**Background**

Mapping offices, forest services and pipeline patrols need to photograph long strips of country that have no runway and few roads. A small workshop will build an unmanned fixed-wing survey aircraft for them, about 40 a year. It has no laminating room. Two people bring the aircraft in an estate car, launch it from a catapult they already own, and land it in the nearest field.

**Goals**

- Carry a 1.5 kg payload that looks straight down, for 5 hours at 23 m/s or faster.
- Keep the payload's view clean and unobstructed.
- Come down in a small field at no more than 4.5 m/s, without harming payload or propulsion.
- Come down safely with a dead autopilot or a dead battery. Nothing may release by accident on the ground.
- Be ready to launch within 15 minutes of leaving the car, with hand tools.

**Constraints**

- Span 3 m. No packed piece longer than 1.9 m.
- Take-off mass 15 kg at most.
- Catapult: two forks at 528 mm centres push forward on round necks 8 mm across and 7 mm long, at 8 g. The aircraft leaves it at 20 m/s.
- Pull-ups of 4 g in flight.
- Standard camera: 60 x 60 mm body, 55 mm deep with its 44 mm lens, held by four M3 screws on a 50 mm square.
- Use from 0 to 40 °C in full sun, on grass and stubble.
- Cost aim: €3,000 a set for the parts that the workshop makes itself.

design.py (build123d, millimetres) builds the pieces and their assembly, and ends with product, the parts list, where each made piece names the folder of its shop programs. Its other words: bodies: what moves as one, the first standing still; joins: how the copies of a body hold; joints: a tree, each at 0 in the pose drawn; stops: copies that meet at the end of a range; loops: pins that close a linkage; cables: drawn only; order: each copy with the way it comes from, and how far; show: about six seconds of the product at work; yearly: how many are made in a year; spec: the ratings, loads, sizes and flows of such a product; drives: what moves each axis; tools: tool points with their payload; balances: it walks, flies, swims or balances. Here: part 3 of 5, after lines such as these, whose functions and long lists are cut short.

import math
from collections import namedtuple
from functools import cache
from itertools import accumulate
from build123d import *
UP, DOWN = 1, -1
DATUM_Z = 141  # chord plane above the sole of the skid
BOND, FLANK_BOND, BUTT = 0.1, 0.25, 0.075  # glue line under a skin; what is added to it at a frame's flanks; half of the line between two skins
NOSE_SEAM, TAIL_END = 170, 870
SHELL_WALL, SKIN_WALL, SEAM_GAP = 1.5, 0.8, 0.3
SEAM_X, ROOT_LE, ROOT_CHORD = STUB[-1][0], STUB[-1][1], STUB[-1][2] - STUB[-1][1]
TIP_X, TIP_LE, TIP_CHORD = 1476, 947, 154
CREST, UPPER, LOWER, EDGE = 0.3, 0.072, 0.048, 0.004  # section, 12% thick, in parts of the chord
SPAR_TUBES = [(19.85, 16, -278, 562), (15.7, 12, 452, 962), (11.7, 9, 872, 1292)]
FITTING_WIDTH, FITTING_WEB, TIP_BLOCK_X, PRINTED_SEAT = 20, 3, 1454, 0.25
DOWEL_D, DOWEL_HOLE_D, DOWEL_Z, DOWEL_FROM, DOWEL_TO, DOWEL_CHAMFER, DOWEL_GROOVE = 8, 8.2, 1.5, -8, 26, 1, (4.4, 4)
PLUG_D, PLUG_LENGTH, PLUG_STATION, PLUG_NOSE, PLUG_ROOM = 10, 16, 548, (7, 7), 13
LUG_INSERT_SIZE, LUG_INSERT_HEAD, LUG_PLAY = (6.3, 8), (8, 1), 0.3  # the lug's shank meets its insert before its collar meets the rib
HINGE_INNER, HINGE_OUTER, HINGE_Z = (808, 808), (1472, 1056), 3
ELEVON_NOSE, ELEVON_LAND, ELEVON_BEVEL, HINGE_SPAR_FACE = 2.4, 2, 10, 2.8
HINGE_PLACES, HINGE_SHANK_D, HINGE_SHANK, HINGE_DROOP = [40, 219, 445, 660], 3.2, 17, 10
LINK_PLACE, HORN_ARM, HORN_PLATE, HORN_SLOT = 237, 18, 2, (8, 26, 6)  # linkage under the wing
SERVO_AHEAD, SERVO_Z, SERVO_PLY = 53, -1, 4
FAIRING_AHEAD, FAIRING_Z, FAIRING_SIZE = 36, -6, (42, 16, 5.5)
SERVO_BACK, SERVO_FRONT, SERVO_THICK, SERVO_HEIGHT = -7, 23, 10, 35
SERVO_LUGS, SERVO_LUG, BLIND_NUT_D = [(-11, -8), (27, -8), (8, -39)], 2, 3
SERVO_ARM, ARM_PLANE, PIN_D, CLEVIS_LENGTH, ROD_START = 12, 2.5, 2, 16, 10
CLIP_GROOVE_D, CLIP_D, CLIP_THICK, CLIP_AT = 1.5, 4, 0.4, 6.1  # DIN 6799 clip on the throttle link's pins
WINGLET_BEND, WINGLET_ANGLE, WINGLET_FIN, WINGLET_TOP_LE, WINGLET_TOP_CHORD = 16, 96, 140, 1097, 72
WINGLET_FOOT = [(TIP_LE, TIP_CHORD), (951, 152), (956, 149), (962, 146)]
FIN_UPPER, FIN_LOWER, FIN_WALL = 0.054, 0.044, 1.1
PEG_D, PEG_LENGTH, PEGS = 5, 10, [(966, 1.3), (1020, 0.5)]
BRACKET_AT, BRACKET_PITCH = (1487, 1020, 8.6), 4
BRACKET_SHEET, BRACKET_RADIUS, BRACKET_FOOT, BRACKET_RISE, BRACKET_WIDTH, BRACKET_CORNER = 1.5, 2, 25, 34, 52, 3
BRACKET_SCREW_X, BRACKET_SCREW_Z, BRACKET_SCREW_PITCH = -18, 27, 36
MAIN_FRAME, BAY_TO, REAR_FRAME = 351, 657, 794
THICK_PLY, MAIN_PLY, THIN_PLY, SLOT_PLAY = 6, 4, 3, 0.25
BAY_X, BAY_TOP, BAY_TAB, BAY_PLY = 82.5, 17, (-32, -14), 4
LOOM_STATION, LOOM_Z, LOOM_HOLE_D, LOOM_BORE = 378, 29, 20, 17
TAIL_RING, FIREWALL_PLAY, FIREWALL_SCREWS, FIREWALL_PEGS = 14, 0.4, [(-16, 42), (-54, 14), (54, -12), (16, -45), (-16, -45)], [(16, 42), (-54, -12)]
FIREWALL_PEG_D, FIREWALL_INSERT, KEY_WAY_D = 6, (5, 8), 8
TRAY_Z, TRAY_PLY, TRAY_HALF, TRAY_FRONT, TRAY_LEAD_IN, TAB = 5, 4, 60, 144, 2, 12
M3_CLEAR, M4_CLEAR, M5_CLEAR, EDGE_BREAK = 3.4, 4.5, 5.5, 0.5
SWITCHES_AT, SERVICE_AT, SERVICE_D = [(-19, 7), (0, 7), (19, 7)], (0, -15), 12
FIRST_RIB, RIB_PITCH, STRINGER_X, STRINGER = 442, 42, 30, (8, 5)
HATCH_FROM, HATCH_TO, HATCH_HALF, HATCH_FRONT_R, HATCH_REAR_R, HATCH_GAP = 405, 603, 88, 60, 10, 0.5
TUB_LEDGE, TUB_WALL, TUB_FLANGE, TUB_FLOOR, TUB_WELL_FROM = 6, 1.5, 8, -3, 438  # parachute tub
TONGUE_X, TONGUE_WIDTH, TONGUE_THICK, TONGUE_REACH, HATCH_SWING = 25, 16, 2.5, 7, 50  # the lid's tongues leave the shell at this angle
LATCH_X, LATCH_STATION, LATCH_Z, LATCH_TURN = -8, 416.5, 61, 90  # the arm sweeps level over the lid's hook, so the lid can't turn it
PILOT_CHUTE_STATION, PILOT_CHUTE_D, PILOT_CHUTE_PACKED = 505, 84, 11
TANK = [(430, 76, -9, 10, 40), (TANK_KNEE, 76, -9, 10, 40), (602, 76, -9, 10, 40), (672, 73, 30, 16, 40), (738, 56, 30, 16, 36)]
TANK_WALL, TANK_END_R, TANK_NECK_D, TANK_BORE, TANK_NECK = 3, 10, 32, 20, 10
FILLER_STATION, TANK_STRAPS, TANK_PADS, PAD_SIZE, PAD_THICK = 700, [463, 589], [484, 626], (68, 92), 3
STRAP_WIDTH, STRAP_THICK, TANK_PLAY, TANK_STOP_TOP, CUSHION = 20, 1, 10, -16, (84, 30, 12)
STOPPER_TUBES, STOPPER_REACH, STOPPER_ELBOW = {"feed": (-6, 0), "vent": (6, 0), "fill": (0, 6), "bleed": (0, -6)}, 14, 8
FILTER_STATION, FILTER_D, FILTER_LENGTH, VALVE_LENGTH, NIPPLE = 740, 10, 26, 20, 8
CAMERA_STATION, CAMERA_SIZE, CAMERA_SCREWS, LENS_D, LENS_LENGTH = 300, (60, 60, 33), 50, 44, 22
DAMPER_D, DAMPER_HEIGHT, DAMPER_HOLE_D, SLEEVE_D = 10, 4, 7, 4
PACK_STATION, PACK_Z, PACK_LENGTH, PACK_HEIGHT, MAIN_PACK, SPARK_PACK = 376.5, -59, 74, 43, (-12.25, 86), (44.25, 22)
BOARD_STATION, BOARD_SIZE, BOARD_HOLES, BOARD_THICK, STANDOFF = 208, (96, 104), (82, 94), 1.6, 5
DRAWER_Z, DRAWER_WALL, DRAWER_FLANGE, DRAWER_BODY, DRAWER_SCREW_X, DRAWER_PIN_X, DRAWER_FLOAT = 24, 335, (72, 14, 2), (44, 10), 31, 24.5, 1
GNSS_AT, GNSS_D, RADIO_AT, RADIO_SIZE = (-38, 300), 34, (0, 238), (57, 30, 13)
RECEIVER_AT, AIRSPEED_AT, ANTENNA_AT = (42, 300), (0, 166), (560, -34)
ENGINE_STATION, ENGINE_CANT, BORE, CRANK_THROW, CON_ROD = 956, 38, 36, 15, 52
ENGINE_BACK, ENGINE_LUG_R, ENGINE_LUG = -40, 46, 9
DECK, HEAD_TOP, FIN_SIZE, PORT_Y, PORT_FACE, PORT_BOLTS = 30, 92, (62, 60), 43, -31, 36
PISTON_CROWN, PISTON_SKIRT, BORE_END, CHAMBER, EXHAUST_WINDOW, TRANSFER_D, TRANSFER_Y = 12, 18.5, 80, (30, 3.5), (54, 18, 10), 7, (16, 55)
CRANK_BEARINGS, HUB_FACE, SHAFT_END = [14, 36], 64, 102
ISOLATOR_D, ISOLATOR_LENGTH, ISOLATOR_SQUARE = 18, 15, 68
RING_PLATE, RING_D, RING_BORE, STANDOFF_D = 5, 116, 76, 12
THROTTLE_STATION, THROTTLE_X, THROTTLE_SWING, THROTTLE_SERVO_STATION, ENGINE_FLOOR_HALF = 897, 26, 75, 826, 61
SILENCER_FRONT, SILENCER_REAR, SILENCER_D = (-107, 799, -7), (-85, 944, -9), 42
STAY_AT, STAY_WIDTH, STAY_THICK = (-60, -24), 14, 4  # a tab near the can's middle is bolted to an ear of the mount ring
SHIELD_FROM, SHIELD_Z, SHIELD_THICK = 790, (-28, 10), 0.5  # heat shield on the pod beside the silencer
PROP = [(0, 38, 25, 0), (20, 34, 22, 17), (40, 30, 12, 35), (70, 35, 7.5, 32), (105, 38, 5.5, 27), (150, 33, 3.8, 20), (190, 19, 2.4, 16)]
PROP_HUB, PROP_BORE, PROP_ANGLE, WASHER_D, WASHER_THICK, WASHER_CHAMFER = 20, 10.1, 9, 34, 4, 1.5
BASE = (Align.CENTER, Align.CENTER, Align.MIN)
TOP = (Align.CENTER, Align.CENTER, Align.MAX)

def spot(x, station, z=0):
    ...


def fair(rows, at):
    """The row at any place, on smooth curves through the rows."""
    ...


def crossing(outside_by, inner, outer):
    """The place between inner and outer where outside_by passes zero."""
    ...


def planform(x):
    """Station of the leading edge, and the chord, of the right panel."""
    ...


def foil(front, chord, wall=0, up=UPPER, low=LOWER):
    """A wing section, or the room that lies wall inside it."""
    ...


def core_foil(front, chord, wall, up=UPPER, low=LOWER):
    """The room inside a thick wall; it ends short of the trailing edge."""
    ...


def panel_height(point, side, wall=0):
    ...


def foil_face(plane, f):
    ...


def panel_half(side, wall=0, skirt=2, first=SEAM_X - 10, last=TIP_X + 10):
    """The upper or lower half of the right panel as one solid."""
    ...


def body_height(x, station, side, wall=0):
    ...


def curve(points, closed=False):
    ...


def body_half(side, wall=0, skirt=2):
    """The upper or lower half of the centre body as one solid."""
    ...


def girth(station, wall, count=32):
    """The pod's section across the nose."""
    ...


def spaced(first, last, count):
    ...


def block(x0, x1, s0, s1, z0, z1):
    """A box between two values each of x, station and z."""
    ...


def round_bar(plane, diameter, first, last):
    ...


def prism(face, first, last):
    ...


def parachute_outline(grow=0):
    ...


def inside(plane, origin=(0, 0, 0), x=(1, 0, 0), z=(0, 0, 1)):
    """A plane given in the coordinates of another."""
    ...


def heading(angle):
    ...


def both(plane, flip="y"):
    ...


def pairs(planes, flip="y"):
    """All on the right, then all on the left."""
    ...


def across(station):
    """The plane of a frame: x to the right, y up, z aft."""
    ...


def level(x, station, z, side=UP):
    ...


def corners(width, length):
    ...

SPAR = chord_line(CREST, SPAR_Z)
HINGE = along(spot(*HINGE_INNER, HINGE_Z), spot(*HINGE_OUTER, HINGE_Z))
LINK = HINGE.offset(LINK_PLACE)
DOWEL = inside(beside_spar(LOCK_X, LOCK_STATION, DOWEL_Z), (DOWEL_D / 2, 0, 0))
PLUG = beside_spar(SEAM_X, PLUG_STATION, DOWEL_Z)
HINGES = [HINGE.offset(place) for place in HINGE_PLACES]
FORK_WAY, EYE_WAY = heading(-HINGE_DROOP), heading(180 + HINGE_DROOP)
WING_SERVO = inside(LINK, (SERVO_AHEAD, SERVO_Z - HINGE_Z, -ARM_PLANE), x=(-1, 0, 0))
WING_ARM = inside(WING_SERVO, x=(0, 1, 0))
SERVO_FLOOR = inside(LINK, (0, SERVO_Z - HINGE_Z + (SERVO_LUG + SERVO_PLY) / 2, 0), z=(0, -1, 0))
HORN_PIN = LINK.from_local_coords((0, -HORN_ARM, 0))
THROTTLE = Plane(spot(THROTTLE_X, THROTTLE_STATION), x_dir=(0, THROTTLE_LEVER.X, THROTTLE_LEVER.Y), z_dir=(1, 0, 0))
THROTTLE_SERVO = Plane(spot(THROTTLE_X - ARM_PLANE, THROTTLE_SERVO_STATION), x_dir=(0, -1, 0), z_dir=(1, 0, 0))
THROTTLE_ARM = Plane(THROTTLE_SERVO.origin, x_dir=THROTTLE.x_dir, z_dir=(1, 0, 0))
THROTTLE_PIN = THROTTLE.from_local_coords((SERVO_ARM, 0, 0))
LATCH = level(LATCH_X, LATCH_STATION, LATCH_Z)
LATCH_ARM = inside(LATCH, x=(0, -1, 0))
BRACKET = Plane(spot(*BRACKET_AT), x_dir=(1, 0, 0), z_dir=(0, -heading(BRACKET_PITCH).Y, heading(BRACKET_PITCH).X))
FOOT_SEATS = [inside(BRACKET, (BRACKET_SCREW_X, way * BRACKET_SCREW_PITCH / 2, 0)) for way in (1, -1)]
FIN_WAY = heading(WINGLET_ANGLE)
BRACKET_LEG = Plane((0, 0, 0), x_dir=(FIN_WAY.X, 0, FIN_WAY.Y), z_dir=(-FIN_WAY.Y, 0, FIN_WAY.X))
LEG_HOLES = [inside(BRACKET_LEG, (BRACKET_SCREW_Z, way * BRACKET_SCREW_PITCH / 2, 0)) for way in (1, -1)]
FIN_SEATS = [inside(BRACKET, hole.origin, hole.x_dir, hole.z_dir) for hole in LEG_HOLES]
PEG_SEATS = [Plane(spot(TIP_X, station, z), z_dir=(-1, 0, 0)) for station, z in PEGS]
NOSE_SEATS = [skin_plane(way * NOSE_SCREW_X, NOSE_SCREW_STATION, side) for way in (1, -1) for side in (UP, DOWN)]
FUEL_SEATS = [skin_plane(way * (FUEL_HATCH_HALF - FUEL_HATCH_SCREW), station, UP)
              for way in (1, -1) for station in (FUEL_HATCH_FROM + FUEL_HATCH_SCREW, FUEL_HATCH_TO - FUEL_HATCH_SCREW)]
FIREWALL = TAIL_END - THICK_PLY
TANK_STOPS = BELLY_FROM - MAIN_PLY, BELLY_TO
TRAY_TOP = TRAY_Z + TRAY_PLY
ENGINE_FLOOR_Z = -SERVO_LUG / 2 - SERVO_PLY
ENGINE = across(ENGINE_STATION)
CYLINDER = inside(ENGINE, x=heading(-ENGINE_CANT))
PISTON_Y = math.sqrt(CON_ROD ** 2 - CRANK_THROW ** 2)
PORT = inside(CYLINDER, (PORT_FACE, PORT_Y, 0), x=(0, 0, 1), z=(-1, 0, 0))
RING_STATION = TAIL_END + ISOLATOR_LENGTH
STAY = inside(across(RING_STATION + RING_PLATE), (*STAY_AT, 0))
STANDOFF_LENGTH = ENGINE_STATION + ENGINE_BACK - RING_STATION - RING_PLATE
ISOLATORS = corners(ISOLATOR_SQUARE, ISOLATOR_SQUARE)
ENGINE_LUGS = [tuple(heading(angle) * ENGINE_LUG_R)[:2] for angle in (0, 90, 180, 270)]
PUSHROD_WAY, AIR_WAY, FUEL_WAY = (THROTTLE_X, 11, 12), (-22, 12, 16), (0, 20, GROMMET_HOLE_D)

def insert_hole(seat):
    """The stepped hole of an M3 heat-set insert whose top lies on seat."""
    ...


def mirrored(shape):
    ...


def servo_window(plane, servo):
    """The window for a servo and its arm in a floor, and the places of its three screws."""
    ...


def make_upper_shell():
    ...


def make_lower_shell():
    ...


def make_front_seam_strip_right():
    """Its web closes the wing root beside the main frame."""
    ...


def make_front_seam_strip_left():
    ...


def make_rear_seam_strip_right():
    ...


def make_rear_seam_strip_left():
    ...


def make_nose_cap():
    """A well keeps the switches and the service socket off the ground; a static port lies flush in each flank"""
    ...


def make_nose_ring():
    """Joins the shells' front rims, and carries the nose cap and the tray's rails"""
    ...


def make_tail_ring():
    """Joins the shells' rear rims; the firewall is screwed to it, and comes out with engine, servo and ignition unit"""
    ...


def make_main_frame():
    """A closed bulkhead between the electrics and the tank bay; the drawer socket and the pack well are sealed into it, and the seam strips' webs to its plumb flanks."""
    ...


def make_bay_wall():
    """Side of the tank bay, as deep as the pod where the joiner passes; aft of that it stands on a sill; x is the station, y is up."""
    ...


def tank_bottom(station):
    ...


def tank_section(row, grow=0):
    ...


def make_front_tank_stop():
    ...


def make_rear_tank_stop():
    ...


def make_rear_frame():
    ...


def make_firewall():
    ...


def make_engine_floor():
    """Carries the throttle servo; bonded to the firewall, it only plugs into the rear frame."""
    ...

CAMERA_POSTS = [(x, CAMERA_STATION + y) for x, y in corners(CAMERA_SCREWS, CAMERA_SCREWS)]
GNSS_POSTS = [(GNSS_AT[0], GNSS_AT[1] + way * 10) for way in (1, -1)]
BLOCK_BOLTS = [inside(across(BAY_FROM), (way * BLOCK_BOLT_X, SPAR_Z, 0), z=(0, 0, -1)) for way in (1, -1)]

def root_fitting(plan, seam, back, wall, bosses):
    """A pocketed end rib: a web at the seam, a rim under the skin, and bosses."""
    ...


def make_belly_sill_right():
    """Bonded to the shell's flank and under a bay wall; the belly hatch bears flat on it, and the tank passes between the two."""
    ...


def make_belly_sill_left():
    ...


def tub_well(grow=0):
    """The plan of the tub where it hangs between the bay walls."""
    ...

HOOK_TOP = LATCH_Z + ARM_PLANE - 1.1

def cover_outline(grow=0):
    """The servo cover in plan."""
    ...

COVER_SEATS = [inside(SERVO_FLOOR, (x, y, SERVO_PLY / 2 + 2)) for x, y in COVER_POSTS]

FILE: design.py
@cache
def make_servo_cover_right():
    """Lies flush in the lower skin, with a fairing over the arm whose mouth clears the rod's nuts at full throw"""
    def fairing(wall):
        with BuildPart() as blister:
            with BuildSketch(inside(LINK, (FAIRING_AHEAD, FAIRING_Z - HINGE_Z, 0))):
                Ellipse(FAIRING_SIZE[0] - wall, FAIRING_SIZE[1] - wall)
            extrude(amount=FAIRING_SIZE[2] - wall, both=True)
            fillet(blister.edges().filter_by(GeomType.ELLIPSE), 3 - wall)
        return blister.part
    with BuildPart() as outside:
        add(prism(cover_outline(), -30, -2))
        add(panel_half(DOWN), mode=Mode.INTERSECT)
        add(fairing(0))
        add(prism(cover_outline(), -30, -2), mode=Mode.INTERSECT)
    with BuildPart() as cover:
        add(outside.part)
        add([panel_half(DOWN, 1), fairing(1)], mode=Mode.SUBTRACT)
        for seat in COVER_SEATS:
            floor = panel_height(seat.origin, DOWN, 0.5) + seat.origin.Z
            add(round_bar(seat, 7, -2, floor))
            add([round_bar(seat, 4.6, 0, 12), round_bar(seat, 2.4, -3, 1)], mode=Mode.SUBTRACT)
    return cover.part


def make_servo_cover_left():
    return mirrored(make_servo_cover_right())


@cache
def make_root_rib_right():
    bosses = [round_bar(SPAR, SPAR_TUBES[0][0] + 12, -10, 40), round_bar(DOWEL, DOWEL_D + 6, 0, 50), round_bar(PLUG, PLUG_ROOM + 3, -10, 40)]
    with BuildPart() as rib:
        add(root_fitting(planform, SEAM_X, SEAM_X + FITTING_WIDTH, SKIN_WALL + BOND, bosses))
        add([round_bar(SPAR, SPAR_TUBES[0][0] + PRINTED_SEAT, -10, 40), round_bar(DOWEL, DOWEL_D + 0.1, 0, DOWEL_TO), round_bar(PLUG, PLUG_ROOM, -10, 40)], mode=Mode.SUBTRACT)
    return rib.part


def make_root_rib_left():
    return mirrored(make_root_rib_right())


def make_dowel():
    """Sets the panel's incidence; it bottoms in the root rib, and the lock screw passes through its groove however it is turned"""
    with BuildPart() as dowel:
        add(round_bar(Plane.XY, DOWEL_D, DOWEL_FROM, DOWEL_TO))
        chamfer(dowel.edges().filter_by(GeomType.CIRCLE), DOWEL_CHAMFER)
        Cylinder(DOWEL_D, DOWEL_GROOVE[1], mode=Mode.SUBTRACT)
        Cylinder(DOWEL_GROOVE[0] / 2, DOWEL_GROOVE[1])
    return dowel.part


def bracket_room():
    """All that lies inside the corner of the winglet bracket."""
    with BuildPart() as room:
        with BuildSketch(Plane.XZ) as side:
            top = FIN_WAY * (BRACKET_RISE + 0.3)
            Polygon((-BRACKET_FOOT - 0.3, 0), (0, 0), (top.X, top.Y), (-BRACKET_FOOT - 0.3, top.Y), align=None)
            fillet(side.vertices().sort_by_distance((0, 0))[0], BRACKET_RADIUS + BRACKET_SHEET - 0.3)
        extrude(amount=BRACKET_WIDTH / 2 + 0.2, both=True)
    return BRACKET * room.part


@cache
def make_tip_block_right():
    with BuildPart() as tip:
        loft([foil_face(Plane((x, 0, 0)), foil(*planform(x), SKIN_WALL + BOND)) for x in (TIP_BLOCK_X, TIP_X)])
        split(bisect_by=inside(HINGE, (HINGE_SPAR_FACE, 0, 0), x=(0, 1, 0), z=(1, 0, 0)))
        add(BRACKET * Solid.make_box(BRACKET_FOOT - BRACKET_AT[0] + TIP_X - 2, BRACKET_WIDTH - 3, 5, Plane((1.5 - BRACKET_FOOT, 1.5 - BRACKET_WIDTH / 2, -5))))
        add(bracket_room(), mode=Mode.SUBTRACT)
        add(round_bar(SPAR, SPAR_TUBES[-1][0] + PRINTED_SEAT, SPAR_TUBES[-1][2], SPAR_TUBES[-1][3]), mode=Mode.SUBTRACT)
        with Locations(*PEG_SEATS):
            Hole(PEG_D / 2 + 0.25, PEG_LENGTH + 1)
        add([cut for seat in FOOT_SEATS for cut in insert_hole(seat)], mode=Mode.SUBTRACT)
    return tip.part


def make_tip_block_left():
    return mirrored(make_tip_block_right())


def winglet_plane(angle, rise=0):
    turn = heading(angle)
    origin = (TIP_X + WINGLET_BEND * turn.Y + rise * turn.X, 0, WINGLET_BEND * (1 - turn.X) + rise * turn.Y)
    return Plane(origin, x_dir=(turn.X, 0, turn.Y), z_dir=(-turn.Y, 0, turn.X))


def winglet_body(section, wall=0):
    """The bent foot and the straight fin; the section thins as it turns upright."""
    thinned = lambda part: (UPPER + (FIN_UPPER - UPPER) * part, LOWER + (FIN_LOWER - LOWER) * part)
    foot = [foil_face(winglet_plane(WINGLET_ANGLE * part), section(*row, wall, *thinned(part))) for part, row in zip(spaced(0, 1, len(WINGLET_FOOT)), WINGLET_FOOT)]
    top = foil_face(winglet_plane(WINGLET_ANGLE, WINGLET_FIN - 2 * wall), section(WINGLET_TOP_LE - wall, WINGLET_TOP_CHORD, wall, *thinned(1)))
    with BuildPart() as body:
        loft(foot)
        loft([foot[-1], top])
    return body.part


@cache
def make_winglet_right():
    with BuildPart() as room:
        add(winglet_body(core_foil, FIN_WALL))
        add([block(TIP_X - 1, TIP_X + 2.5, 900, 1200, -20, 14), block(TIP_X, 1520, BRACKET_AT[1] - 30, BRACKET_AT[1] + 30, -20, BRACKET_AT[2] + BRACKET_RISE + 4)], mode=Mode.SUBTRACT)
    with BuildPart() as winglet:
        add(winglet_body(foil))
        add(room.part, mode=Mode.SUBTRACT)
        add(bracket_room(), mode=Mode.SUBTRACT)
        add([round_bar(seat, PEG_D, -1, PEG_LENGTH) for seat in PEG_SEATS])
        chamfer(winglet.edges().filter_by(GeomType.CIRCLE).group_by(Axis.X)[0], 0.6)
        add([cut for seat in FIN_SEATS for cut in insert_hole(seat)], mode=Mode.SUBTRACT)
        with Locations(*[Plane(spot(TIP_X, station, z), z_dir=(1, 0, 0)) for station, z in ((980, 1.5), (1056, 0.5))]):  # ways out for the powder
            Hole(2.2, 5)
    return winglet.part


def make_winglet_left():
    return mirrored(make_winglet_right())


def make_winglet_bracket():
    top, throat = FIN_WAY * BRACKET_RISE, (-BRACKET_SHEET * math.tan(math.radians(WINGLET_ANGLE / 2)), BRACKET_SHEET)
    with BuildPart() as bracket:
        with BuildSketch(Plane.XZ) as side:
            Polygon((-BRACKET_FOOT, 0), (0, 0), top, top + heading(WINGLET_ANGLE + 90) * BRACKET_SHEET, throat, (-BRACKET_FOOT, BRACKET_SHEET), align=None)
            fillet(side.vertices().sort_by_distance(throat)[0], BRACKET_RADIUS)
            fillet(side.vertices().sort_by_distance((0, 0))[0], BRACKET_RADIUS + BRACKET_SHEET)
        extrude(amount=BRACKET_WIDTH / 2, both=True)
        fillet(bracket.edges().filter_by(Axis.Z).group_by(Axis.X)[0] + bracket.edges().filter_by(Axis((0, 0, 0), BRACKET_LEG.z_dir)).group_by(Axis.Z)[-1], BRACKET_CORNER)
        with Locations(*[(BRACKET_SCREW_X, way * BRACKET_SCREW_PITCH / 2, 0) for way in (1, -1)], *LEG_HOLES):
            Hole(M3_CLEAR / 2, 3)
    return bracket.part


# ---------------------------------------------------------------- Elevon

def on_skin(point, side):
    return Vector(point.X, point.Y, side * panel_height(point, side))


def elevon_corners(side):
    """Inner and outer nose, and inner and outer trailing edge, on the upper or lower surface."""
    nose = HINGE.from_local_coords((-ELEVON_NOSE, 0, 0))
    outer = nose + HINGE.z_dir * ((HINGE_OUTER[0] - nose.X) / HINGE.z_dir.X)
    chord = crossing(lambda far: -(nose - HINGE.x_dir * far).Y - sum(planform((nose - HINGE.x_dir * far).X)), 0, 100)
    tails = [nose - HINGE.x_dir * chord, spot(HINGE_OUTER[0], sum(planform(HINGE_OUTER[0])))]
    return [on_skin(nose, side), on_skin(outer, side), *(Vector(tail.X, tail.Y, side * foil(*planform(tail.X)).edge) for tail in tails)]


def plane_through(origin, first, second):
    return Plane(origin, x_dir=first - origin, z_dir=(first - origin).cross(second - origin))


# The elevon lies on its flat top: x outward along the nose, y aft, z down through it
ELEVON = plane_through(*elevon_corners(UP)[:3])
ELEVON_UNDERSIDE = plane_through(*(ELEVON.to_local_coords(corner) for corner in elevon_corners(DOWN)[:3]))
ELEVON_OUTLINE = [tuple(ELEVON.to_local_coords(elevon_corners(UP)[k]))[:2] for k in (0, 1, 3, 2)]
ELEVON_HOLES = [Plane(ELEVON.to_local_coords(hinge.origin), z_dir=ELEVON.to_local_coords(hinge.from_local_coords(tuple(EYE_WAY))) - ELEVON.to_local_coords(hinge.origin)) for hinge in HINGES]
HORN_X = ELEVON.to_local_coords(LINK.origin).X
HORN = inside(ELEVON, (HORN_X, 0, 0), x=(0, 1, 0), z=(1, 0, 0))


@cache
def make_elevon_right():
    first, last, floor = HORN_SLOT
    with BuildPart() as elevon:
        with BuildSketch():
            Polygon(*ELEVON_OUTLINE, align=None)
        extrude(amount=16)
        split(bisect_by=ELEVON_UNDERSIDE, keep=Keep.BOTTOM)
        split(bisect_by=Plane((0, 0, ELEVON_LAND), x_dir=(1, 0, 0), z_dir=(0, heading(ELEVON_BEVEL).X, -heading(ELEVON_BEVEL).Y)))
        with BuildSketch(Plane.XY.offset(floor / 2)):
            with Locations((HORN_X, (first + last) / 2)):
                SlotCenterToCenter(last - first, HORN_PLATE + 0.2, rotation=90)
        extrude(amount=16, mode=Mode.SUBTRACT)
        add([round_bar(hole, HINGE_SHANK_D + 0.1, 0, HINGE_SHANK + 1) for hole in ELEVON_HOLES], mode=Mode.SUBTRACT)
    return elevon.part


def make_elevon_left():
    return mirrored(make_elevon_right())


def make_horn():
    """Bonded into the elevon's underside"""
    first, last, floor = HORN_SLOT
    pin = HORN.to_local_coords(HORN_PIN)
    with BuildPart() as horn:
        with BuildSketch():
            Polygon((first, floor / 2), (last, floor / 2), (last, 8), (pin.X + 2, pin.Y + 2), (pin.X - 1, pin.Y - 2.5), (first, 13), align=None)
            with Locations((pin.X, pin.Y)):
                Circle(3.4)
                Circle((PIN_D + 0.1) / 2, mode=Mode.SUBTRACT)
        extrude(amount=HORN_PLATE / 2, both=True)
    return horn.part


# ---------------------------------------------------------------- Engine mount and propeller

def make_mount_ring():
    """An ear stays the silencer; holes and notches let a key through to the firewall's screws"""
    with BuildPart() as ring:
        with BuildSketch():
            Circle(RING_D / 2)
            SlotCenterPoint(Vector(STAY_AT) / 2, STAY_AT, STAY_WIDTH + 2)
            Circle(RING_BORE / 2, mode=Mode.SUBTRACT)
            with Locations(*ISOLATORS, *ENGINE_LUGS, STAY_AT):
                Circle(M5_CLEAR / 2, mode=Mode.SUBTRACT)
            for screw in map(Vector, FIREWALL_SCREWS):
                if screw.length + KEY_WAY_D > RING_D / 2:
                    SlotCenterPoint(screw * 1.1, screw, KEY_WAY_D, mode=Mode.SUBTRACT)
                else:
                    with Locations(screw):
                        Circle(KEY_WAY_D / 2, mode=Mode.SUBTRACT)
        extrude(amount=RING_PLATE)
    return ring.part


def make_engine_standoff():
    with BuildPart() as standoff:
        Cylinder(STANDOFF_D / 2, STANDOFF_LENGTH, align=BASE)
        chamfer(standoff.edges().filter_by(GeomType.CIRCLE), EDGE_BREAK)
        Hole(M5_CLEAR / 2)
    return standoff.part


def blade_point(radius, angle):
    """A point of the propeller's surface: x along the blades, z along the shaft; angle runs round the section."""
    mirror_rows = [(-r, chord, thick, -twist) for r, chord, thick, twist in PROP[:0:-1]]
    chord, thick, twist = fair(mirror_rows + PROP, radius)
    blade = math.tanh(radius / 45)
    u, v = math.cos(angle), math.sin(angle)
    square = 1 + 0.3 * (1 - blade ** 2) * u * u
    lift = thick / 2 * (v * square * (1 + 0.35 * blade * u) - 0.45 * blade ** 2 * v * v)
    turn = heading(-twist)
    return Vector(radius, chord / 2 * u * turn.X - lift * turn.Y, chord / 2 * u * turn.Y + lift * turn.X)


def blade_section(radius):
    return Wire([curve([blade_point(radius, angle) for angle in spaced(start, start + math.pi, 13)]) for start in (0, math.pi)])


def blades():
    return Solid.make_loft([blade_section(radius) for radius in spaced(-PROP[-1][0], PROP[-1][0], 20)])


def make_propeller():
    with BuildPart() as propeller:
        add(blades())
        Box(2 * PROP[-1][0] + 10, 60, PROP_HUB, mode=Mode.INTERSECT)
        Hole(PROP_BORE / 2)
    return propeller.part


def make_propeller_washer():
    with BuildPart() as washer:
        Cylinder(WASHER_D / 2, WASHER_THICK, align=BASE)
        chamfer(washer.edges().sort_by(Axis.Z)[-1], WASHER_CHAMFER)
        Hole(PROP_BORE / 2)
    return washer.part


def make_power_board():
    """Regulators, fuses, reserve feed, ignition cut-off, recovery timer and the plugs of all leads"""
    with BuildPart() as board:
        with BuildSketch():
            Rectangle(*BOARD_SIZE)
            with Locations(*corners(*BOARD_HOLES)):
                Circle(3.2 / 2, mode=Mode.SUBTRACT)
        extrude(amount=BOARD_THICK)
    return board.part


# ---------------------------------------------------------------- Standard parts

@cache
def make_screw(d, length, head_d, head_height, key, dome=0):
    """A socket screw or, with a dome, a button or pan head screw."""
    with BuildPart() as screw:
        Cylinder(head_d / 2, head_height, align=BASE)
        chamfer(screw.edges().sort_by(Axis.Z)[-1], dome * head_height or d / 12)
        Cylinder(d / 2, length, align=TOP)
        with BuildSketch(Plane.XY.offset(head_height)):
            RegularPolygon(key / 2, 6, major_radius=False)
        extrude(amount=-0.55 * head_height, mode=Mode.SUBTRACT)
    return screw.part


def cap_screw(d, length):
    return make_screw(d, length, {2: 3.8, 2.5: 4.5, 4: 7, 5: 8.5}[d], d, {2: 1.5, 2.5: 2, 4: 3, 5: 4}[d])


def button_screw(length):
    return make_screw(3, length, 5.7, 1.65, 2, 0.75)


def make_countersunk_screw():
    with BuildPart() as screw:
        Cone(1.5, 3.36, 1.86, align=TOP)
        Cylinder(1.5, 8, align=TOP)
        with BuildSketch():
            RegularPolygon(1, 6, major_radius=False)
        extrude(amount=-1.2, mode=Mode.SUBTRACT)
    return screw.part


@cache
def make_nut(d, flats, height, collar=0):
    with BuildPart() as nut:
        with BuildSketch():
            RegularPolygon(flats / 2, 6, major_radius=False)
        extrude(amount=height)
        if collar:
            Cylinder(flats * 0.45, height + collar, align=BASE)
        Hole(d / 2)
    return nut.part


@cache
def make_tube(outside, bore, length, end=0):
    """Tubes, washers, inserts, dampers, pins and rods; from z = 0 down if the length is negative."""
    with BuildPart() as tube:
        Cylinder(outside / 2, abs(length), align=BASE if length > 0 else TOP)
        if end:
            chamfer(tube.edges().filter_by(GeomType.CIRCLE), end)
        if bore:
            Hole(bore / 2)
    return tube.part


def make_lug_insert():
    """Melted in from above, so that its head stops it being drawn through; z = 0 is under the head."""
    with BuildPart() as insert:
        Cylinder(LUG_INSERT_SIZE[0] / 2, LUG_INSERT_SIZE[1], align=TOP)
        Cylinder(LUG_INSERT_HEAD[0] / 2, LUG_INSERT_HEAD[1], align=BASE)
        Hole(4 / 2)
    return insert.part


# ---------------------------------------------------------------- Servos and linkage

SPLINE_TOP = 4


def spline_outline(grow=0):
    return Face(Wire.make_polygon([heading(7.2 * k) * ((2.25 if k % 2 else 2.5) + grow) for k in range(50)]))


def make_servo_case():
    with BuildPart() as case:
        with Locations(((SERVO_BACK + SERVO_FRONT) / 2, 0, 0)):
            Box(SERVO_FRONT - SERVO_BACK, SERVO_THICK, SERVO_HEIGHT, align=TOP)
        fillet(case.edges().filter_by(Axis.Z), 1)
        with BuildSketch(Plane.XZ):
            for lug in SERVO_LUGS:
                SlotCenterPoint(((lug[0] + 8) / 2, (lug[1] - 8) / 2), lug, 6)
            with Locations(*SERVO_LUGS):
                Circle(1.2, mode=Mode.SUBTRACT)
        extrude(amount=SERVO_LUG / 2, both=True)
        Hole(3.05, 6)
    return case.part


def make_servo_output():
    with BuildPart() as output:
        Cylinder(3, 5.95, align=TOP)
        add(prism(spline_outline(), 0, SPLINE_TOP))
        with Locations((0, 0, SPLINE_TOP)):
            Hole(2.5 / 2, 7)
    return output.part


def make_servo_arm():
    with BuildPart() as arm:
        with BuildSketch(Plane.XY.offset(ARM_PLANE)):
            SlotCenterPoint((SERVO_ARM / 2, 0), (SERVO_ARM, 0), 5.6)
            with Locations((SERVO_ARM, 0)):
                Circle((PIN_D + 0.1) / 2, mode=Mode.SUBTRACT)
        extrude(amount=1, both=True)
        add(round_bar(Plane.XY, 8, 0.5, SPLINE_TOP + 1))
        add(prism(spline_outline(0.01), 0, SPLINE_TOP), mode=Mode.SUBTRACT)
        Hole(2.7 / 2)
    return arm.part


BLIND_NUT_LENGTH = 3.5


def make_blind_nut():
    """z = 0 is the plywood's far face, to which its flange is bonded."""
    with BuildPart() as nut:
        Cylinder(3.2, 0.7, align=BASE)
        Cylinder((BLIND_NUT_D - 0.1) / 2, BLIND_NUT_LENGTH, align=TOP)
        Hole(2 / 2)
    return nut.part


CLEVIS_WIDTH = 6


def make_clevis():
    """Its pin lies along z at the origin, its rod along x."""
    barrel = Plane.YZ
    with BuildPart() as clevis:
        with BuildSketch():
            SlotCenterPoint((3.5, 0), (7, 0), 4.4)
        extrude(amount=CLEVIS_WIDTH / 2, both=True)
        add(round_bar(barrel, 4.2, 7, CLEVIS_LENGTH))
        Box(13, 6, HORN_PLATE + 0.2, mode=Mode.SUBTRACT)
        Hole(PIN_D / 2)
        add(round_bar(barrel, 2.5, ROD_START - 1.5, CLEVIS_LENGTH + 1), mode=Mode.SUBTRACT)
    return clevis.part


def make_throttle_pin():
    """It slips through clevis and lever; z = 0 is under its head."""
    with BuildPart() as pin:
        Cylinder(PIN_D, 1, align=BASE)
        Cylinder((PIN_D - 0.06) / 2, CLIP_AT + 1.7, align=TOP)
        chamfer(pin.edges().sort_by(Axis.Z)[0], 0.3)
        with Locations((0, 0, -CLIP_AT)):
            Cylinder(PIN_D, CLIP_THICK + 0.04, align=TOP, mode=Mode.SUBTRACT)
            Cylinder(CLIP_GROOVE_D / 2, CLIP_THICK + 0.04, align=TOP)
    return pin.part


def make_pin_clip():
    with BuildPart() as clip:
        with BuildSketch():
            Circle(CLIP_D / 2)
            Circle(CLIP_GROOVE_D / 2, mode=Mode.SUBTRACT)
            Rectangle(CLIP_D, 0.85 * CLIP_GROOVE_D, align=(Align.MIN, Align.CENTER), mode=Mode.SUBTRACT)
        extrude(amount=CLIP_THICK)
    return clip.part


def make_hinge_fork():
    """The wing's half of a pinned hinge point; z is its axis."""
    with BuildPart() as fork:
        Cylinder(2, 4.6)
        with Locations(Rot(0, 0, -HINGE_DROOP)):
            Box(2.5, 3, 4.6, align=(Align.MIN, Align.CENTER, Align.CENTER))
        Box(6, 6, 1.8, rotation=(0, 0, -HINGE_DROOP), mode=Mode.SUBTRACT)
        Cylinder(0.6, 4)
        add(round_bar(Plane((0, 0, 0), z_dir=FORK_WAY), HINGE_SHANK_D, 2.15, HINGE_SHANK))
    return fork.part


def make_hinge_eye():
    with BuildPart() as eye:
        Cylinder(2, 1.7)
        with Locations(Rot(0, 0, 180 + HINGE_DROOP)):
            Box(2.6, 2.4, 1.7, align=(Align.MIN, Align.CENTER, Align.CENTER))
        add(round_bar(Plane((0, 0, 0), z_dir=EYE_WAY), HINGE_SHANK_D, 2.15, HINGE_SHANK))
        Hole(0.64)
    return eye.part


def plug_nose(grow=0):
    """The shroud round a root plug's pins, with its key."""
    with BuildSketch() as nose:
        Circle(PLUG_NOSE[0] / 2 + grow)
        Rectangle(PLUG_NOSE[0] / 2 + 0.7 + grow, 1.5 + 2 * grow, align=(Align.MIN, Align.CENTER))
    return prism(nose.face(), -PLUG_NOSE[1] - grow, 0)


def make_root_plug():
    """It is latched in by hand before the panel goes home; its 100 mm of slack slide back into the core's groove."""
    with BuildPart() as plug:
        add(plug_nose())
        chamfer(plug.edges().group_by(Axis.Z)[0], 0.4)
        Cylinder(PLUG_D / 2, PLUG_LENGTH, align=BASE)
    return plug.part


def make_root_socket():
    with BuildPart() as socket:
        Cylinder(PLUG_D / 2, PLUG_LENGTH, align=TOP)
        add(plug_nose(0.05), mode=Mode.SUBTRACT)
    return socket.part


# ---------------------------------------------------------------- Engine: z runs aft along the crankshaft, y up the cylinder

CARB_FRONT, FUEL_NIPPLE, NOSE_END, SENSOR_AT = ENGINE_BACK - 34, ENGINE_BACK - 30, 46, (0, -24, 38)


def transfers(up):
    """Two grooves beside the bore, from the crankcase to above the piston's lowest place."""
    return [round_bar(inside(up, (0, way * (BORE / 2 - 1), 0)), TRANSFER_D, *TRANSFER_Y) for way in (1, -1)]


def make_crankcase():
    with BuildPart() as case:
        with BuildSketch(Plane.XZ):
            Polygon((0, ENGINE_BACK), (28, ENGINE_BACK), (28, 24), (22, 32), (20, NOSE_END), (0, NOSE_END), align=None)
        revolve(axis=Axis.Z)
        with BuildSketch(Plane.XY.offset(ENGINE_BACK)):
            for angle in (0, 90):
                SlotCenterToCenter(2 * ENGINE_LUG_R, 13, rotation=angle)
            with Locations(*ENGINE_LUGS):
                Circle(5 / 2, mode=Mode.SUBTRACT)
        extrude(amount=ENGINE_LUG)
        with BuildSketch(Plane.XZ):
            Polygon((0, 18), (29, 18), (29, 32), (20, NOSE_END - 1), (0, NOSE_END - 1), align=None)
        web = extrude(amount=1.5, both=True, mode=Mode.PRIVATE)
        add([Rot(0, 0, angle - ENGINE_CANT) * web for angle in (0, 90, 180)])
        deck = Plane((0, 0, 0), x_dir=heading(-ENGINE_CANT), z_dir=heading(90 - ENGINE_CANT))
        with BuildSketch(deck):
            RectangleRounded(50, 48, 8)
        extrude(amount=DECK)
        with BuildSketch(deck):  # beam lugs
            RectangleRounded(84, 52, 5)
        extrude(amount=2.5, both=True)
        with Locations(SENSOR_AT):  # timing sensor
            Box(9, 10, 12)
        add([round_bar(deck, BORE + 0.1, 0, DECK + 1), round_bar(Plane.XY, 49, -8, CRANK_BEARINGS[0]), round_bar(Plane.XY, 14, ENGINE_BACK, NOSE_END)], mode=Mode.SUBTRACT)
        add([*transfers(deck), *(round_bar(Plane.XY, 28, z, z + 8) for z in CRANK_BEARINGS)], mode=Mode.SUBTRACT)
    return case.part


def make_cylinder():
    up = Plane((0, 0, 0), x_dir=(1, 0, 0), z_dir=(0, 1, 0))
    with BuildPart() as cylinder:
        add(round_bar(up, BORE + 9, DECK, HEAD_TOP - 7))
        with BuildSketch(up.offset(DECK)):
            RectangleRounded(50, 48, 8)
        extrude(amount=4)
        with BuildSketch(*[up.offset(y) for y in range(DECK + 8, HEAD_TOP - 10, 5)]):
            RectangleRounded(*FIN_SIZE, 9)
        extrude(amount=1.6)
        with BuildSketch(up.offset(HEAD_TOP - 9)):
            RectangleRounded(*FIN_SIZE, 9)
        extrude(amount=9)
        with BuildSketch(up.offset(HEAD_TOP)):
            with GridLocations(6.5, 0, 8, 1):
                Rectangle(4.5, FIN_SIZE[1] - 10)
            Circle(11)
        extrude(amount=-5, mode=Mode.SUBTRACT)
        with Locations((PORT_FACE, PORT_Y, 0)):
            Box(14, 20, PORT_BOLTS + 13, align=(Align.MIN, Align.CENTER, Align.CENTER))
            Box(14, 17, 24, align=(Align.MIN, Align.MIN, Align.CENTER))
        port = Plane((PORT_FACE, PORT_Y, 0), x_dir=(0, 0, 1), z_dir=(-1, 0, 0))
        add([round_bar(up, BORE + 0.1, DECK - 1, BORE_END), round_bar(up, CHAMBER[0], BORE_END, BORE_END + CHAMBER[1]), round_bar(up, 10, DECK, HEAD_TOP), *transfers(up)], mode=Mode.SUBTRACT)
        window_y, width, height = EXHAUST_WINDOW
        with BuildSketch(port):
            Circle(15 / 2)
        with BuildSketch(*[Plane((x, window_y, 0), x_dir=port.x_dir, z_dir=port.z_dir) for x in (-BORE / 2 - 1, 4 - BORE / 2)]):
            Ellipse(width / 2, height / 2)
        loft(ruled=True, mode=Mode.SUBTRACT)
        with Locations(port), GridLocations(PORT_BOLTS, 0, 2, 1):
            Hole(5 / 2, 11)
    return cylinder.part


def make_spark_plug():
    """With its screened cap; z runs up from its seat."""
    with BuildPart() as plug:
        Cylinder(5, 5, align=TOP)
        with BuildSketch():
            RegularPolygon(7, 6, major_radius=False)
        extrude(amount=6)
        Cylinder(6.5, 24, align=BASE)
        fillet(plug.edges().sort_by(Axis.Z)[-1], 3)
        add(round_bar(Plane((0, 0, 16), z_dir=(0, 1, 0)), 8, 0, 16))
    return plug.part


def make_crankshaft():
    with BuildPart() as crank:
        with BuildSketch(Plane.XZ):
            Polygon((0, 5), (20.4, 5), (20.4, 13.5), (6, 13.5), (6, NOSE_END + 0.5), (17, NOSE_END + 0.5), (17, 54), (14, 56), (14, 59), (18, 60), (18, HUB_FACE),
                    (5, HUB_FACE), (5, SHAFT_END - 1), (4, SHAFT_END), (0, SHAFT_END), align=None)
        revolve(axis=Axis.Z)
        with Locations((CRANK_THROW, 0, 0)):
            Cylinder(5, 11)
    return crank.part


def make_connecting_rod():
    with BuildPart() as rod:
        with BuildSketch():
            Circle(8.5)
            Rectangle(CON_ROD, 8, align=(Align.MIN, Align.CENTER))
            with Locations((CON_ROD, 0)):
                Circle(7)
                Circle(4.53, mode=Mode.SUBTRACT)
            Circle(5.03, mode=Mode.SUBTRACT)
        extrude(amount=4.8, both=True)
    return rod.part


def make_piston():
    up = Plane((0, 0, 0), x_dir=(1, 0, 0), z_dir=(0, 1, 0))
    with BuildPart() as piston:
        add(round_bar(up, BORE, -PISTON_SKIRT, PISTON_CROWN))
        add(round_bar(up, BORE - 3, -PISTON_SKIRT - 1, PISTON_CROWN - 3.5), mode=Mode.SUBTRACT)
        with Locations((0, 1.5, 11), (0, 1.5, -11)):
            Box(14, 16, 10.6)
        Cylinder(4.5, 20)
    return piston.part


def make_carburettor():
    shaft = Plane((0, 0, THROTTLE_STATION - ENGINE_STATION), z_dir=(1, 0, 0))
    with BuildPart() as carb:
        with BuildSketch(Plane.XY.offset(ENGINE_BACK)):
            RectangleRounded(32, 28, 4)
        extrude(amount=CARB_FRONT - ENGINE_BACK + 5)
        add(round_bar(Plane.XY, 20, CARB_FRONT, CARB_FRONT + 6))
        with Locations((0, 16, ENGINE_BACK - 12)):
            Box(24, 14, 18)
        add(round_bar(Plane((0, FUEL_WAY[1], 0)), 4, FUEL_NIPPLE, FUEL_NIPPLE + 10))
        add([round_bar(Plane((x, 0, ENGINE_BACK - 8), z_dir=(0, -1, 0)), 4, 13, 24) for x in (10, -10)])  # mixture needles, set from below
        add([round_bar(Plane.XY, 14, CARB_FRONT - 1, ENGINE_BACK + 1), round_bar(shaft, 4.06, -17, 17)], mode=Mode.SUBTRACT)
    return carb.part


def make_throttle_shaft():
    """Shaft, butterfly and lever; z runs along the shaft towards the lever, which lies at z = 0."""
    with BuildPart() as shaft:
        add(round_bar(Plane.XY, 4, -THROTTLE_X - 17, 0))
        with BuildSketch():
            SlotCenterPoint((SERVO_ARM / 2, 0), (SERVO_ARM, 0), 5.6)
            with Locations((SERVO_ARM, 0)):
                Circle((PIN_D + 0.1) / 2, mode=Mode.SUBTRACT)
        extrude(amount=1, both=True)
        add(round_bar(Plane((0, 0, -THROTTLE_X), z_dir=heading(THROTTLE_SWING / 2 + 100)), 13.7, -0.4, 0.4))
    return shaft.part


def make_silencer():
    """Can, header, outlet and stay tab, in the aircraft's coordinates."""
    front, rear = spot(*SILENCER_FRONT), spot(*SILENCER_REAR)
    can, length = Plane(front, z_dir=rear - front), (rear - front).length
    elbow = PORT.from_local_coords((0, 0, 15))
    entry = can.from_local_coords((0, 0, length - 22))
    header = Plane(elbow, z_dir=entry - elbow)
    outlet = Plane(can.from_local_coords((0, 0, length - 6)), z_dir=can.z_dir + Vector(0.2, 0, -0.25))
    def drum(wall):
        with BuildPart() as shell:
            Cylinder(SILENCER_D / 2 - wall, length - 2 * wall, align=BASE)
            fillet(shell.edges().filter_by(GeomType.CIRCLE), 6 - wall)
        return can.offset(wall) * shell.part
    with BuildPart() as silencer:
        with BuildSketch(PORT):
            SlotCenterToCenter(PORT_BOLTS, 13)
            Circle(11)
        extrude(amount=4)
        add([drum(0), round_bar(can, SILENCER_D + 1, 48, 51), round_bar(PORT, 18, 1, 15), round_bar(header, 19, 0, (entry - elbow).length), round_bar(outlet, 18, 0, 36)])
        with Locations(elbow):
            Sphere(10.5)
        with BuildSketch(STAY):
            middle = STAY.to_local_coords(can.from_local_coords((0, 0, (RING_STATION + RING_PLATE - SILENCER_FRONT[1]) / -can.z_dir.Y)))
            SlotCenterPoint((middle.X / 2, middle.Y / 2), (0, 0), STAY_WIDTH)
            SlotCenterPoint((middle.X * 0.8, middle.Y * 0.8), (middle.X * 0.6, middle.Y * 0.6), 2 * STAY_WIDTH)
            Circle(6.5 / 2, mode=Mode.SUBTRACT)
        extrude(amount=STAY_THICK)
        add([drum(0.8), round_bar(PORT, 15, -1, 15), round_bar(header, 17, 0, (entry - elbow).length), round_bar(outlet, 16, -2, 37)], mode=Mode.SUBTRACT)
        with Locations(PORT), GridLocations(PORT_BOLTS, 0, 2, 1):
            Hole(5.3 / 2, 5)
    return silencer.part


ISOLATOR_STUDS = (15, 13)

def make_isolator():
    with BuildPart() as isolator:
        Cylinder(ISOLATOR_D / 2, ISOLATOR_LENGTH, align=BASE)
        add(round_bar(Plane.XY, 5, -ISOLATOR_STUDS[0], ISOLATOR_LENGTH + ISOLATOR_STUDS[1]))
    return isolator.part


# ---------------------------------------------------------------- Equipment

def make_case(size, radius, tapped=(), depth=7):
    """A unit that stands on z = 0, with M3 holes in its underside."""
    with BuildPart() as case:
        with BuildSketch():
            RectangleRounded(size[0], size[1], radius)
        extrude(amount=size[2])
        chamfer(case.edges().group_by(Axis.Z)[-1], 1)
        if tapped:
            with Locations(*tapped):
                Hole(3 / 2, depth)
    return case.part


def make_pack(width):
    """21700 cells in a shrink sleeve, lying fore and aft."""
    with BuildPart() as pack:
        with BuildSketch(Plane.XZ):
            RectangleRounded(width, PACK_HEIGHT, 10.5, align=(Align.CENTER, Align.MIN))
        extrude(amount=PACK_LENGTH / 2, both=True)
    return pack.part


def make_camera():
    """Hangs from z = 0 and looks along z."""
    with BuildPart() as camera:
        add(make_case(CAMERA_SIZE, 5, corners(CAMERA_SCREWS, CAMERA_SCREWS), 9))
        add(round_bar(Plane.XY, LENS_D, CAMERA_SIZE[2], CAMERA_SIZE[2] + LENS_LENGTH))
        with Locations((0, 0, CAMERA_SIZE[2] + LENS_LENGTH)):
            Hole(LENS_D / 2 - 4, 3)
    return camera.part


def make_camera_damper():
    """One of the two gel bushes on each sleeve, above and below the tray; the camera hangs on them at 38 Hz, and gets a sixth of the shake at 100 Hz."""
    with BuildPart() as bush:
        Cylinder(DAMPER_D / 2, DAMPER_HEIGHT, align=BASE)
        Cylinder(DAMPER_HOLE_D / 2, TRAY_PLY / 2 - 0.2, align=TOP)
        Hole(SLEEVE_D / 2)
    return bush.part


DRAWER_GAP = MAIN_FRAME - DRAWER_WALL - TRAY_PLY


def make_drawer_plug():
    """Its insert floats in its flange, and two tapered pins find the socket before the contacts meet; z = 0 is the tray wall's rear face."""
    with BuildPart() as plug:
        Box(*DRAWER_FLANGE, align=BASE)
        Box(*DRAWER_BODY, TRAY_PLY + 4, align=TOP)
        Box(DRAWER_BODY[0] - 4, DRAWER_BODY[1] - 3, DRAWER_GAP + 4, align=BASE)
        with GridLocations(2 * DRAWER_PIN_X, 0, 2, 1):
            Cylinder(2, DRAWER_GAP + 5, align=BASE)
            with Locations((0, 0, DRAWER_GAP + 5)):
                Cone(2, 0.5, 4, align=BASE)
        with GridLocations(2 * DRAWER_SCREW_X, 0, 2, 1):
            Cylinder(3.5, 6, align=BASE)
            Hole(3 / 2)
    return plug.part


def make_drawer_socket():
    """z = 0 is the main frame's front face."""
    with BuildPart() as socket:
        Box(*DRAWER_FLANGE, align=TOP)
        Box(2 * DRAWER_PIN_X + 7, DRAWER_BODY[1], 12, align=BASE)
        Box(DRAWER_BODY[0] - 3.8, DRAWER_BODY[1] - 2.8, 10, mode=Mode.SUBTRACT)
        with Locations(Plane((0, 0, -DRAWER_FLANGE[2]), z_dir=(0, 0, -1))), GridLocations(2 * DRAWER_PIN_X, 0, 2, 1):
            CounterSinkHole(2.1, 3.5, 12, 90)
    return socket.part


def make_gnss():
    with BuildPart() as puck:
        Cylinder(GNSS_D / 2, 14, align=BASE)
        fillet(puck.edges().sort_by(Axis.Z)[-1], 5)
        with Locations(*[(0, s - GNSS_AT[1]) for _, s in GNSS_POSTS]):
            Hole(3 / 2, 7)
    return puck.part


def make_antenna():
    with BuildPart() as antenna:
        Box(100, 12, 1, align=BASE)
    return antenna.part


def make_board_standoff():
    with BuildPart() as standoff:
        with BuildSketch():
            RegularPolygon(5.5 / 2, 6, major_radius=False)
        extrude(amount=STANDOFF)
        Cylinder(3 / 2, 7, align=TOP)
        with Locations((0, 0, STANDOFF)):
            Hole(3 / 2, 4.2)
    return standoff.part


def make_strap(outline):
    """A hook-and-loop strap round an outline in the XY plane."""
    with BuildPart() as strap:
        with BuildSketch():
            add(outline)
            offset(amount=STRAP_THICK)
            add(outline, mode=Mode.SUBTRACT)
        extrude(amount=STRAP_WIDTH / 2, both=True)
    return strap.part


def strap_round(width, bottom, top):
    return Face(Wire.make_polygon([(-width / 2, bottom), (width / 2, bottom), (width / 2, top), (-width / 2, top)]))


def tank_strap_outline(station):
    """Round the tank and under both stringers."""
    row = (station - STRAP_WIDTH / 2, *TANK[0][1:])
    half, radius, bottom = row[1], row[-1], tank_bottom(row[0])
    centre, corner = Vector(half - radius, bottom + radius), Vector(STRINGER_X + STRINGER[0] / 2, bottom - PAD_THICK - STRINGER[1])
    away = corner - centre
    touch = centre + heading(math.degrees(math.atan2(away.Y, away.X) + math.acos(radius / away.length))) * radius
    with BuildSketch() as outline:
        add(tank_section(row))
        Polygon((-touch.X, touch.Y), (-corner.X, corner.Y), (corner.X, corner.Y), (touch.X, touch.Y), align=None)
    return outline.face()


def barbed_tube(reach):
    """For hose of 3 bore, with a barb at each end."""
    with BuildPart() as tube:
        with BuildSketch(Plane.XZ):
            half = [(2, reach - 3), (2.4, reach - 3), (1.8, reach), (1.3, reach)]
            Polygon(*half, *[(r, -z) for r, z in half[::-1]], align=None)
        revolve(axis=Axis.Z)
    return tube.part


def make_tank_stopper():
    """Its draw screw swells it 12% over the tank's bore; of its four brass tubes, feed and vent are bent aft."""
    with BuildPart() as stopper:
        Cylinder(1.12 * TANK_BORE / 2, 8, align=TOP)
        Cylinder(TANK_BORE / 2 + 4, 4, align=BASE)
        Cylinder(2.5, 6, align=BASE)
        for name, way in (("feed", -1), ("vent", -1), ("fill", 0), ("bleed", 0)):
            upright = Plane((*STOPPER_TUBES[name], 0))
            bent = inside(upright, (0, 0, STOPPER_ELBOW), z=(0, way, 1 - abs(way)))
            length = STOPPER_REACH if way else STOPPER_REACH - STOPPER_ELBOW
            add([round_bar(upright, 4, -STOPPER_REACH, STOPPER_ELBOW), round_bar(bent, 4, 0, length)])
            if way:
                with Locations(bent):
                    Sphere(2.4)
                add(round_bar(bent, 4.6, length - 3, length - 1))
            add([round_bar(upright, 3, -STOPPER_REACH, STOPPER_ELBOW + 1), round_bar(bent, 2.9, 0, length)], mode=Mode.SUBTRACT)
    return stopper.part


def make_filler_plug():
    """Caps the stopper's fill or bleed tube, onto which the fuel pump's two hoses are pushed; z = 0 is the tube's end."""
    with BuildPart() as plug:
        add(round_bar(Plane.XY, 6.5, -7, 2.5))
        fillet(plug.edges().sort_by(Axis.Z)[-1], 1.5)
        add(round_bar(Plane.XY, 3.7, -7, 0), mode=Mode.SUBTRACT)
    return plug.part


def make_line_fitting(length):
    with BuildPart() as case:
        Cylinder(FILTER_D / 2, length)
        chamfer(case.edges().filter_by(GeomType.CIRCLE), 2)
        Hole(3 / 2)
        add(barbed_tube(length / 2 + NIPPLE))
    return case.part


def make_heat_shield():
    """Stuck on the pod's flank beside the silencer."""
    with BuildPart() as shield:
        loft([girth(s, -BOND - SHIELD_THICK) for s in spaced(SHIELD_FROM - 2, TAIL_END, 4)])
        add(block(-100, -40, SHIELD_FROM, TAIL_END - 2, *SHIELD_Z), mode=Mode.INTERSECT)
        loft([girth(s, -BOND) for s in spaced(SHIELD_FROM - 2, TAIL_END, 4)], mode=Mode.SUBTRACT)
    return shield.part


PILOT_CHUTE = level(0, PILOT_CHUTE_STATION, body_height(PILOT_CHUTE_D / 2, PILOT_CHUTE_STATION + 10, UP, SHELL_WALL) - PILOT_CHUTE_PACKED - 0.2)


def make_parachute():
    """Packed by hand in its bag, to 0.32 g/cm3."""
    shoulder, tongues = BAY_TOP + TUB_WALL + 1, TONGUE_X + TONGUE_WIDTH
    with BuildPart() as pack:
        add(prism(parachute_outline(-TUB_LEDGE - 1), shoulder, 80))
        add(body_half(UP, SHELL_WALL + BOND + 2), mode=Mode.INTERSECT)
        split(bisect_by=across(TUB_WELL_FROM + 1))
        add(prism(tub_well(-1), TUB_FLOOR, shoulder))
        add([block(LATCH_X - 10, LATCH_X + 16, LATCH_STATION, LATCH_STATION + 29, HOOK_TOP - 8, 80), block(-tongues, tongues, HATCH_TO - 2 * TUB_LEDGE, HATCH_TO, HOOK_TOP - 4, 80),
             round_bar(PILOT_CHUTE, PILOT_CHUTE_D + 1, 0, 20)], mode=Mode.SUBTRACT)
    return pack.part


def make_grommet(hole, bore, panel, head=1.5):
    """z = 0 is the panel's outer face."""
    r = hole / 2
    with BuildPart() as grommet:
        with BuildSketch(Plane.XZ):
            Polygon((bore / 2, -panel - 1.5), (r + 1.5, -panel - 1.5), (r + 1.5, -panel), (r, -panel), (r, 0), (r + 2, 0), (r + 1, head), (bore / 2, head), align=None)
        revolve(axis=Axis.Z)
    return grommet.part


def make_switch(poles, tags=2):
    """Toggle switch with an M6 x 0.75 bush; z = 0 is the face that bears on the panel, and the lever throws along x."""
    with BuildPart() as switch:
        Box(13, 3 + 5 * poles, 11, align=TOP)
        Cylinder(3, 6, align=BASE)
        Cylinder(1.4, 13, align=BASE)
        with Locations((0, 0, -11)), GridLocations(4.7, 4.8, tags, poles):
            Box(0.8, 2, 4, align=TOP)
    return switch.part


def make_service_socket():
    """Charges both packs, reads their thermistors, and gives the autopilot's and the camera's data; z = 0 bears on the panel."""
    with BuildPart() as socket:
        Cylinder(SERVICE_D / 2 + 2, 11, align=TOP)
        Cylinder(SERVICE_D / 2, 9, align=BASE)
        with Locations((0, 0, 9)):
            Hole(4.2, 7)
    return socket.part


# ---------------------------------------------------------------- Places

RAISED = Pos(0, 0, DATUM_Z)
HERE = Plane.XY


def put(piece, *planes):
    return [RAISED * Location(plane) * piece for plane in planes]


def pushrod(first, last, axis):
    """The planes of a pushrod's two clevises, its rod and its two pins."""
    way = (last - first).normalized()
    clevises = [Plane(first, x_dir=way, z_dir=axis), Plane(last, x_dir=-way, z_dir=axis)]
    return clevises, Plane(first + way * ROD_START, z_dir=-way), [clevis.offset(-CLEVIS_WIDTH / 2) for clevis in clevises]


def jam_nuts(clevises):
    """A nut against the barrel of each clevis locks the rod's set length."""
    return [Plane(clevis.origin + clevis.x_dir * CLEVIS_LENGTH, x_dir=clevis.y_dir, z_dir=clevis.x_dir) for clevis in clevises]


ARM_PIN = WING_ARM.from_local_coords((SERVO_ARM, 0, ARM_PLANE))
THROTTLE_ARM_PIN = THROTTLE_ARM.from_local_coords((SERVO_ARM, 0, ARM_PLANE))
WING_CLEVISES, WING_ROD, WING_PINS = pushrod(ARM_PIN, HORN_PIN, LINK.z_dir)
THROTTLE_CLEVISES, THROTTLE_ROD, _ = pushrod(THROTTLE_ARM_PIN, THROTTLE_PIN, THROTTLE.z_dir)
THROTTLE_PINS = [clevis.offset(CLEVIS_WIDTH / 2) for clevis in THROTTLE_CLEVISES]
WING_ROD_LENGTH, THROTTLE_ROD_LENGTH = (round((b - a).length) - 2 * ROD_START for a, b in ((ARM_PIN, HORN_PIN), (THROTTLE_ARM_PIN, THROTTLE_PIN)))
SERVO_CASES = [*both(WING_SERVO), THROTTLE_SERVO, LATCH]
SERVO_ARMS = [*both(WING_ARM), THROTTLE_ARM, LATCH_ARM]
WING_SERVO_SCREWS = [inside(SERVO_FLOOR, (x, y, SERVO_PLY / 2 + SERVO_LUG)) for x, y in servo_window(SERVO_FLOOR, WING_SERVO)[1]] + COVER_SEATS
THROTTLE_SERVO_SCREWS = [level(x, -y, SERVO_LUG / 2) for x, y in servo_window(HERE, THROTTLE_SERVO)[1]]
SERVO_SCREWS = [*pairs(WING_SERVO_SCREWS), *THROTTLE_SERVO_SCREWS]
BAY_WALLS = [Plane((way * BAY_X, 0, 0), x_dir=(0, -1, 0), z_dir=(-1, 0, 0)) for way in (1, -1)]
ANTENNAS = both(Plane(spot(BAY_X + BAY_PLY / 2, *ANTENNA_AT), x_dir=(0, 1, 0), z_dir=(1, 0, 0)))
FRAME_BOLTS = [bolt.offset(MAIN_PLY) for bolt in BLOCK_BOLTS]
FIREWALL_NUTS = [inside(across(FIREWALL), (x, z, 0), z=(0, 0, -1)) for x, z in ISOLATORS]
ENGINE_BOLTS = [inside(across(RING_STATION), (x, z, 0), z=(0, 0, -1)) for x, z in ENGINE_LUGS]
CRANK_PIN = CYLINDER.from_local_coords((CRANK_THROW, 0, 0))
PISTON = inside(CYLINDER, (0, PISTON_Y, 0))
SPARK_PLUG = inside(CYLINDER, (0, HEAD_TOP - 5, 0), z=(0, 1, 0))
PROPELLER = inside(ENGINE, (0, 0, HUB_FACE + PROP_HUB / 2), x=heading(PROP_ANGLE))
PILOT_Z = TRAY_TOP + 6
CURVED_SEATS = NOSE_SEATS + FUEL_SEATS
LOOM_SEATS = both(Plane(spot(BAY_X + BAY_PLY / 2, LOOM_STATION, LOOM_Z), z_dir=(1, 0, 0)))
CUSHIONS = [inside(across(station), (0, TANK_STOP_TOP - CUSHION[1] / 2, 0), z=(0, 0, way)) for station, way in ((TANK_STOPS[0] + MAIN_PLY, 1), (TANK_STOPS[1], -1))]
CAMERA_Z, CAMERA_TOPS = TRAY_Z - DAMPER_HEIGHT, [level(x, s, TRAY_TOP + DAMPER_HEIGHT) for x, s in CAMERA_POSTS]
DRAWER = inside(across(DRAWER_WALL + TRAY_PLY), (0, DRAWER_Z, 0))
DRAWER_SEATS = [inside(DRAWER, (way * DRAWER_SCREW_X, 0, -TRAY_PLY), z=(0, 0, -1)) for way in (1, -1)]
STAY_NUT = inside(STAY, (0, 0, -RING_PLATE), z=(0, 0, -1))

if __name__ == "__main__":
    assembly = Compound(children=[
        *put(make_lower_shell(), HERE),  # Lower shell
        *put(make_upper_shell(), HERE),  # Upper shell
        *put(make_nose_cap(), HERE),  # Nose cap
        *put(make_nose_ring(), HERE),  # Nose ring
        *put(make_front_seam_strip_right(), HERE),  # Front seam strip right
        *put(make_front_seam_strip_left(), HERE),  # Front seam strip left
        *put(make_rear_seam_strip_right(), HERE),  # Rear seam strip right
        *put(make_rear_seam_strip_left(), HERE),  # Rear seam strip left
        *put(make_main_frame(), across(MAIN_FRAME)),  # Main frame
        *put(make_bay_wall(), *BAY_WALLS),  # Bay wall
        *put(make_belly_sill_right(), HERE),  # Belly sill right
        *put(make_belly_sill_left(), HERE),  # Belly sill left
        *put(make_front_tank_stop(), across(TANK_STOPS[0])),  # Front tank stop
        *put(make_rear_tank_stop(), across(TANK_STOPS[1])),  # Rear tank stop
        *put(make_rear_frame(), across(REAR_FRAME)),  # Rear frame
        *put(make_engine_floor(), level(0, 0, ENGINE_FLOOR_Z)),  # Engine bay floor
        *put(make_tail_ring(), HERE),  # Tail ring
        *put(make_firewall(), across(FIREWALL)),  # Firewall
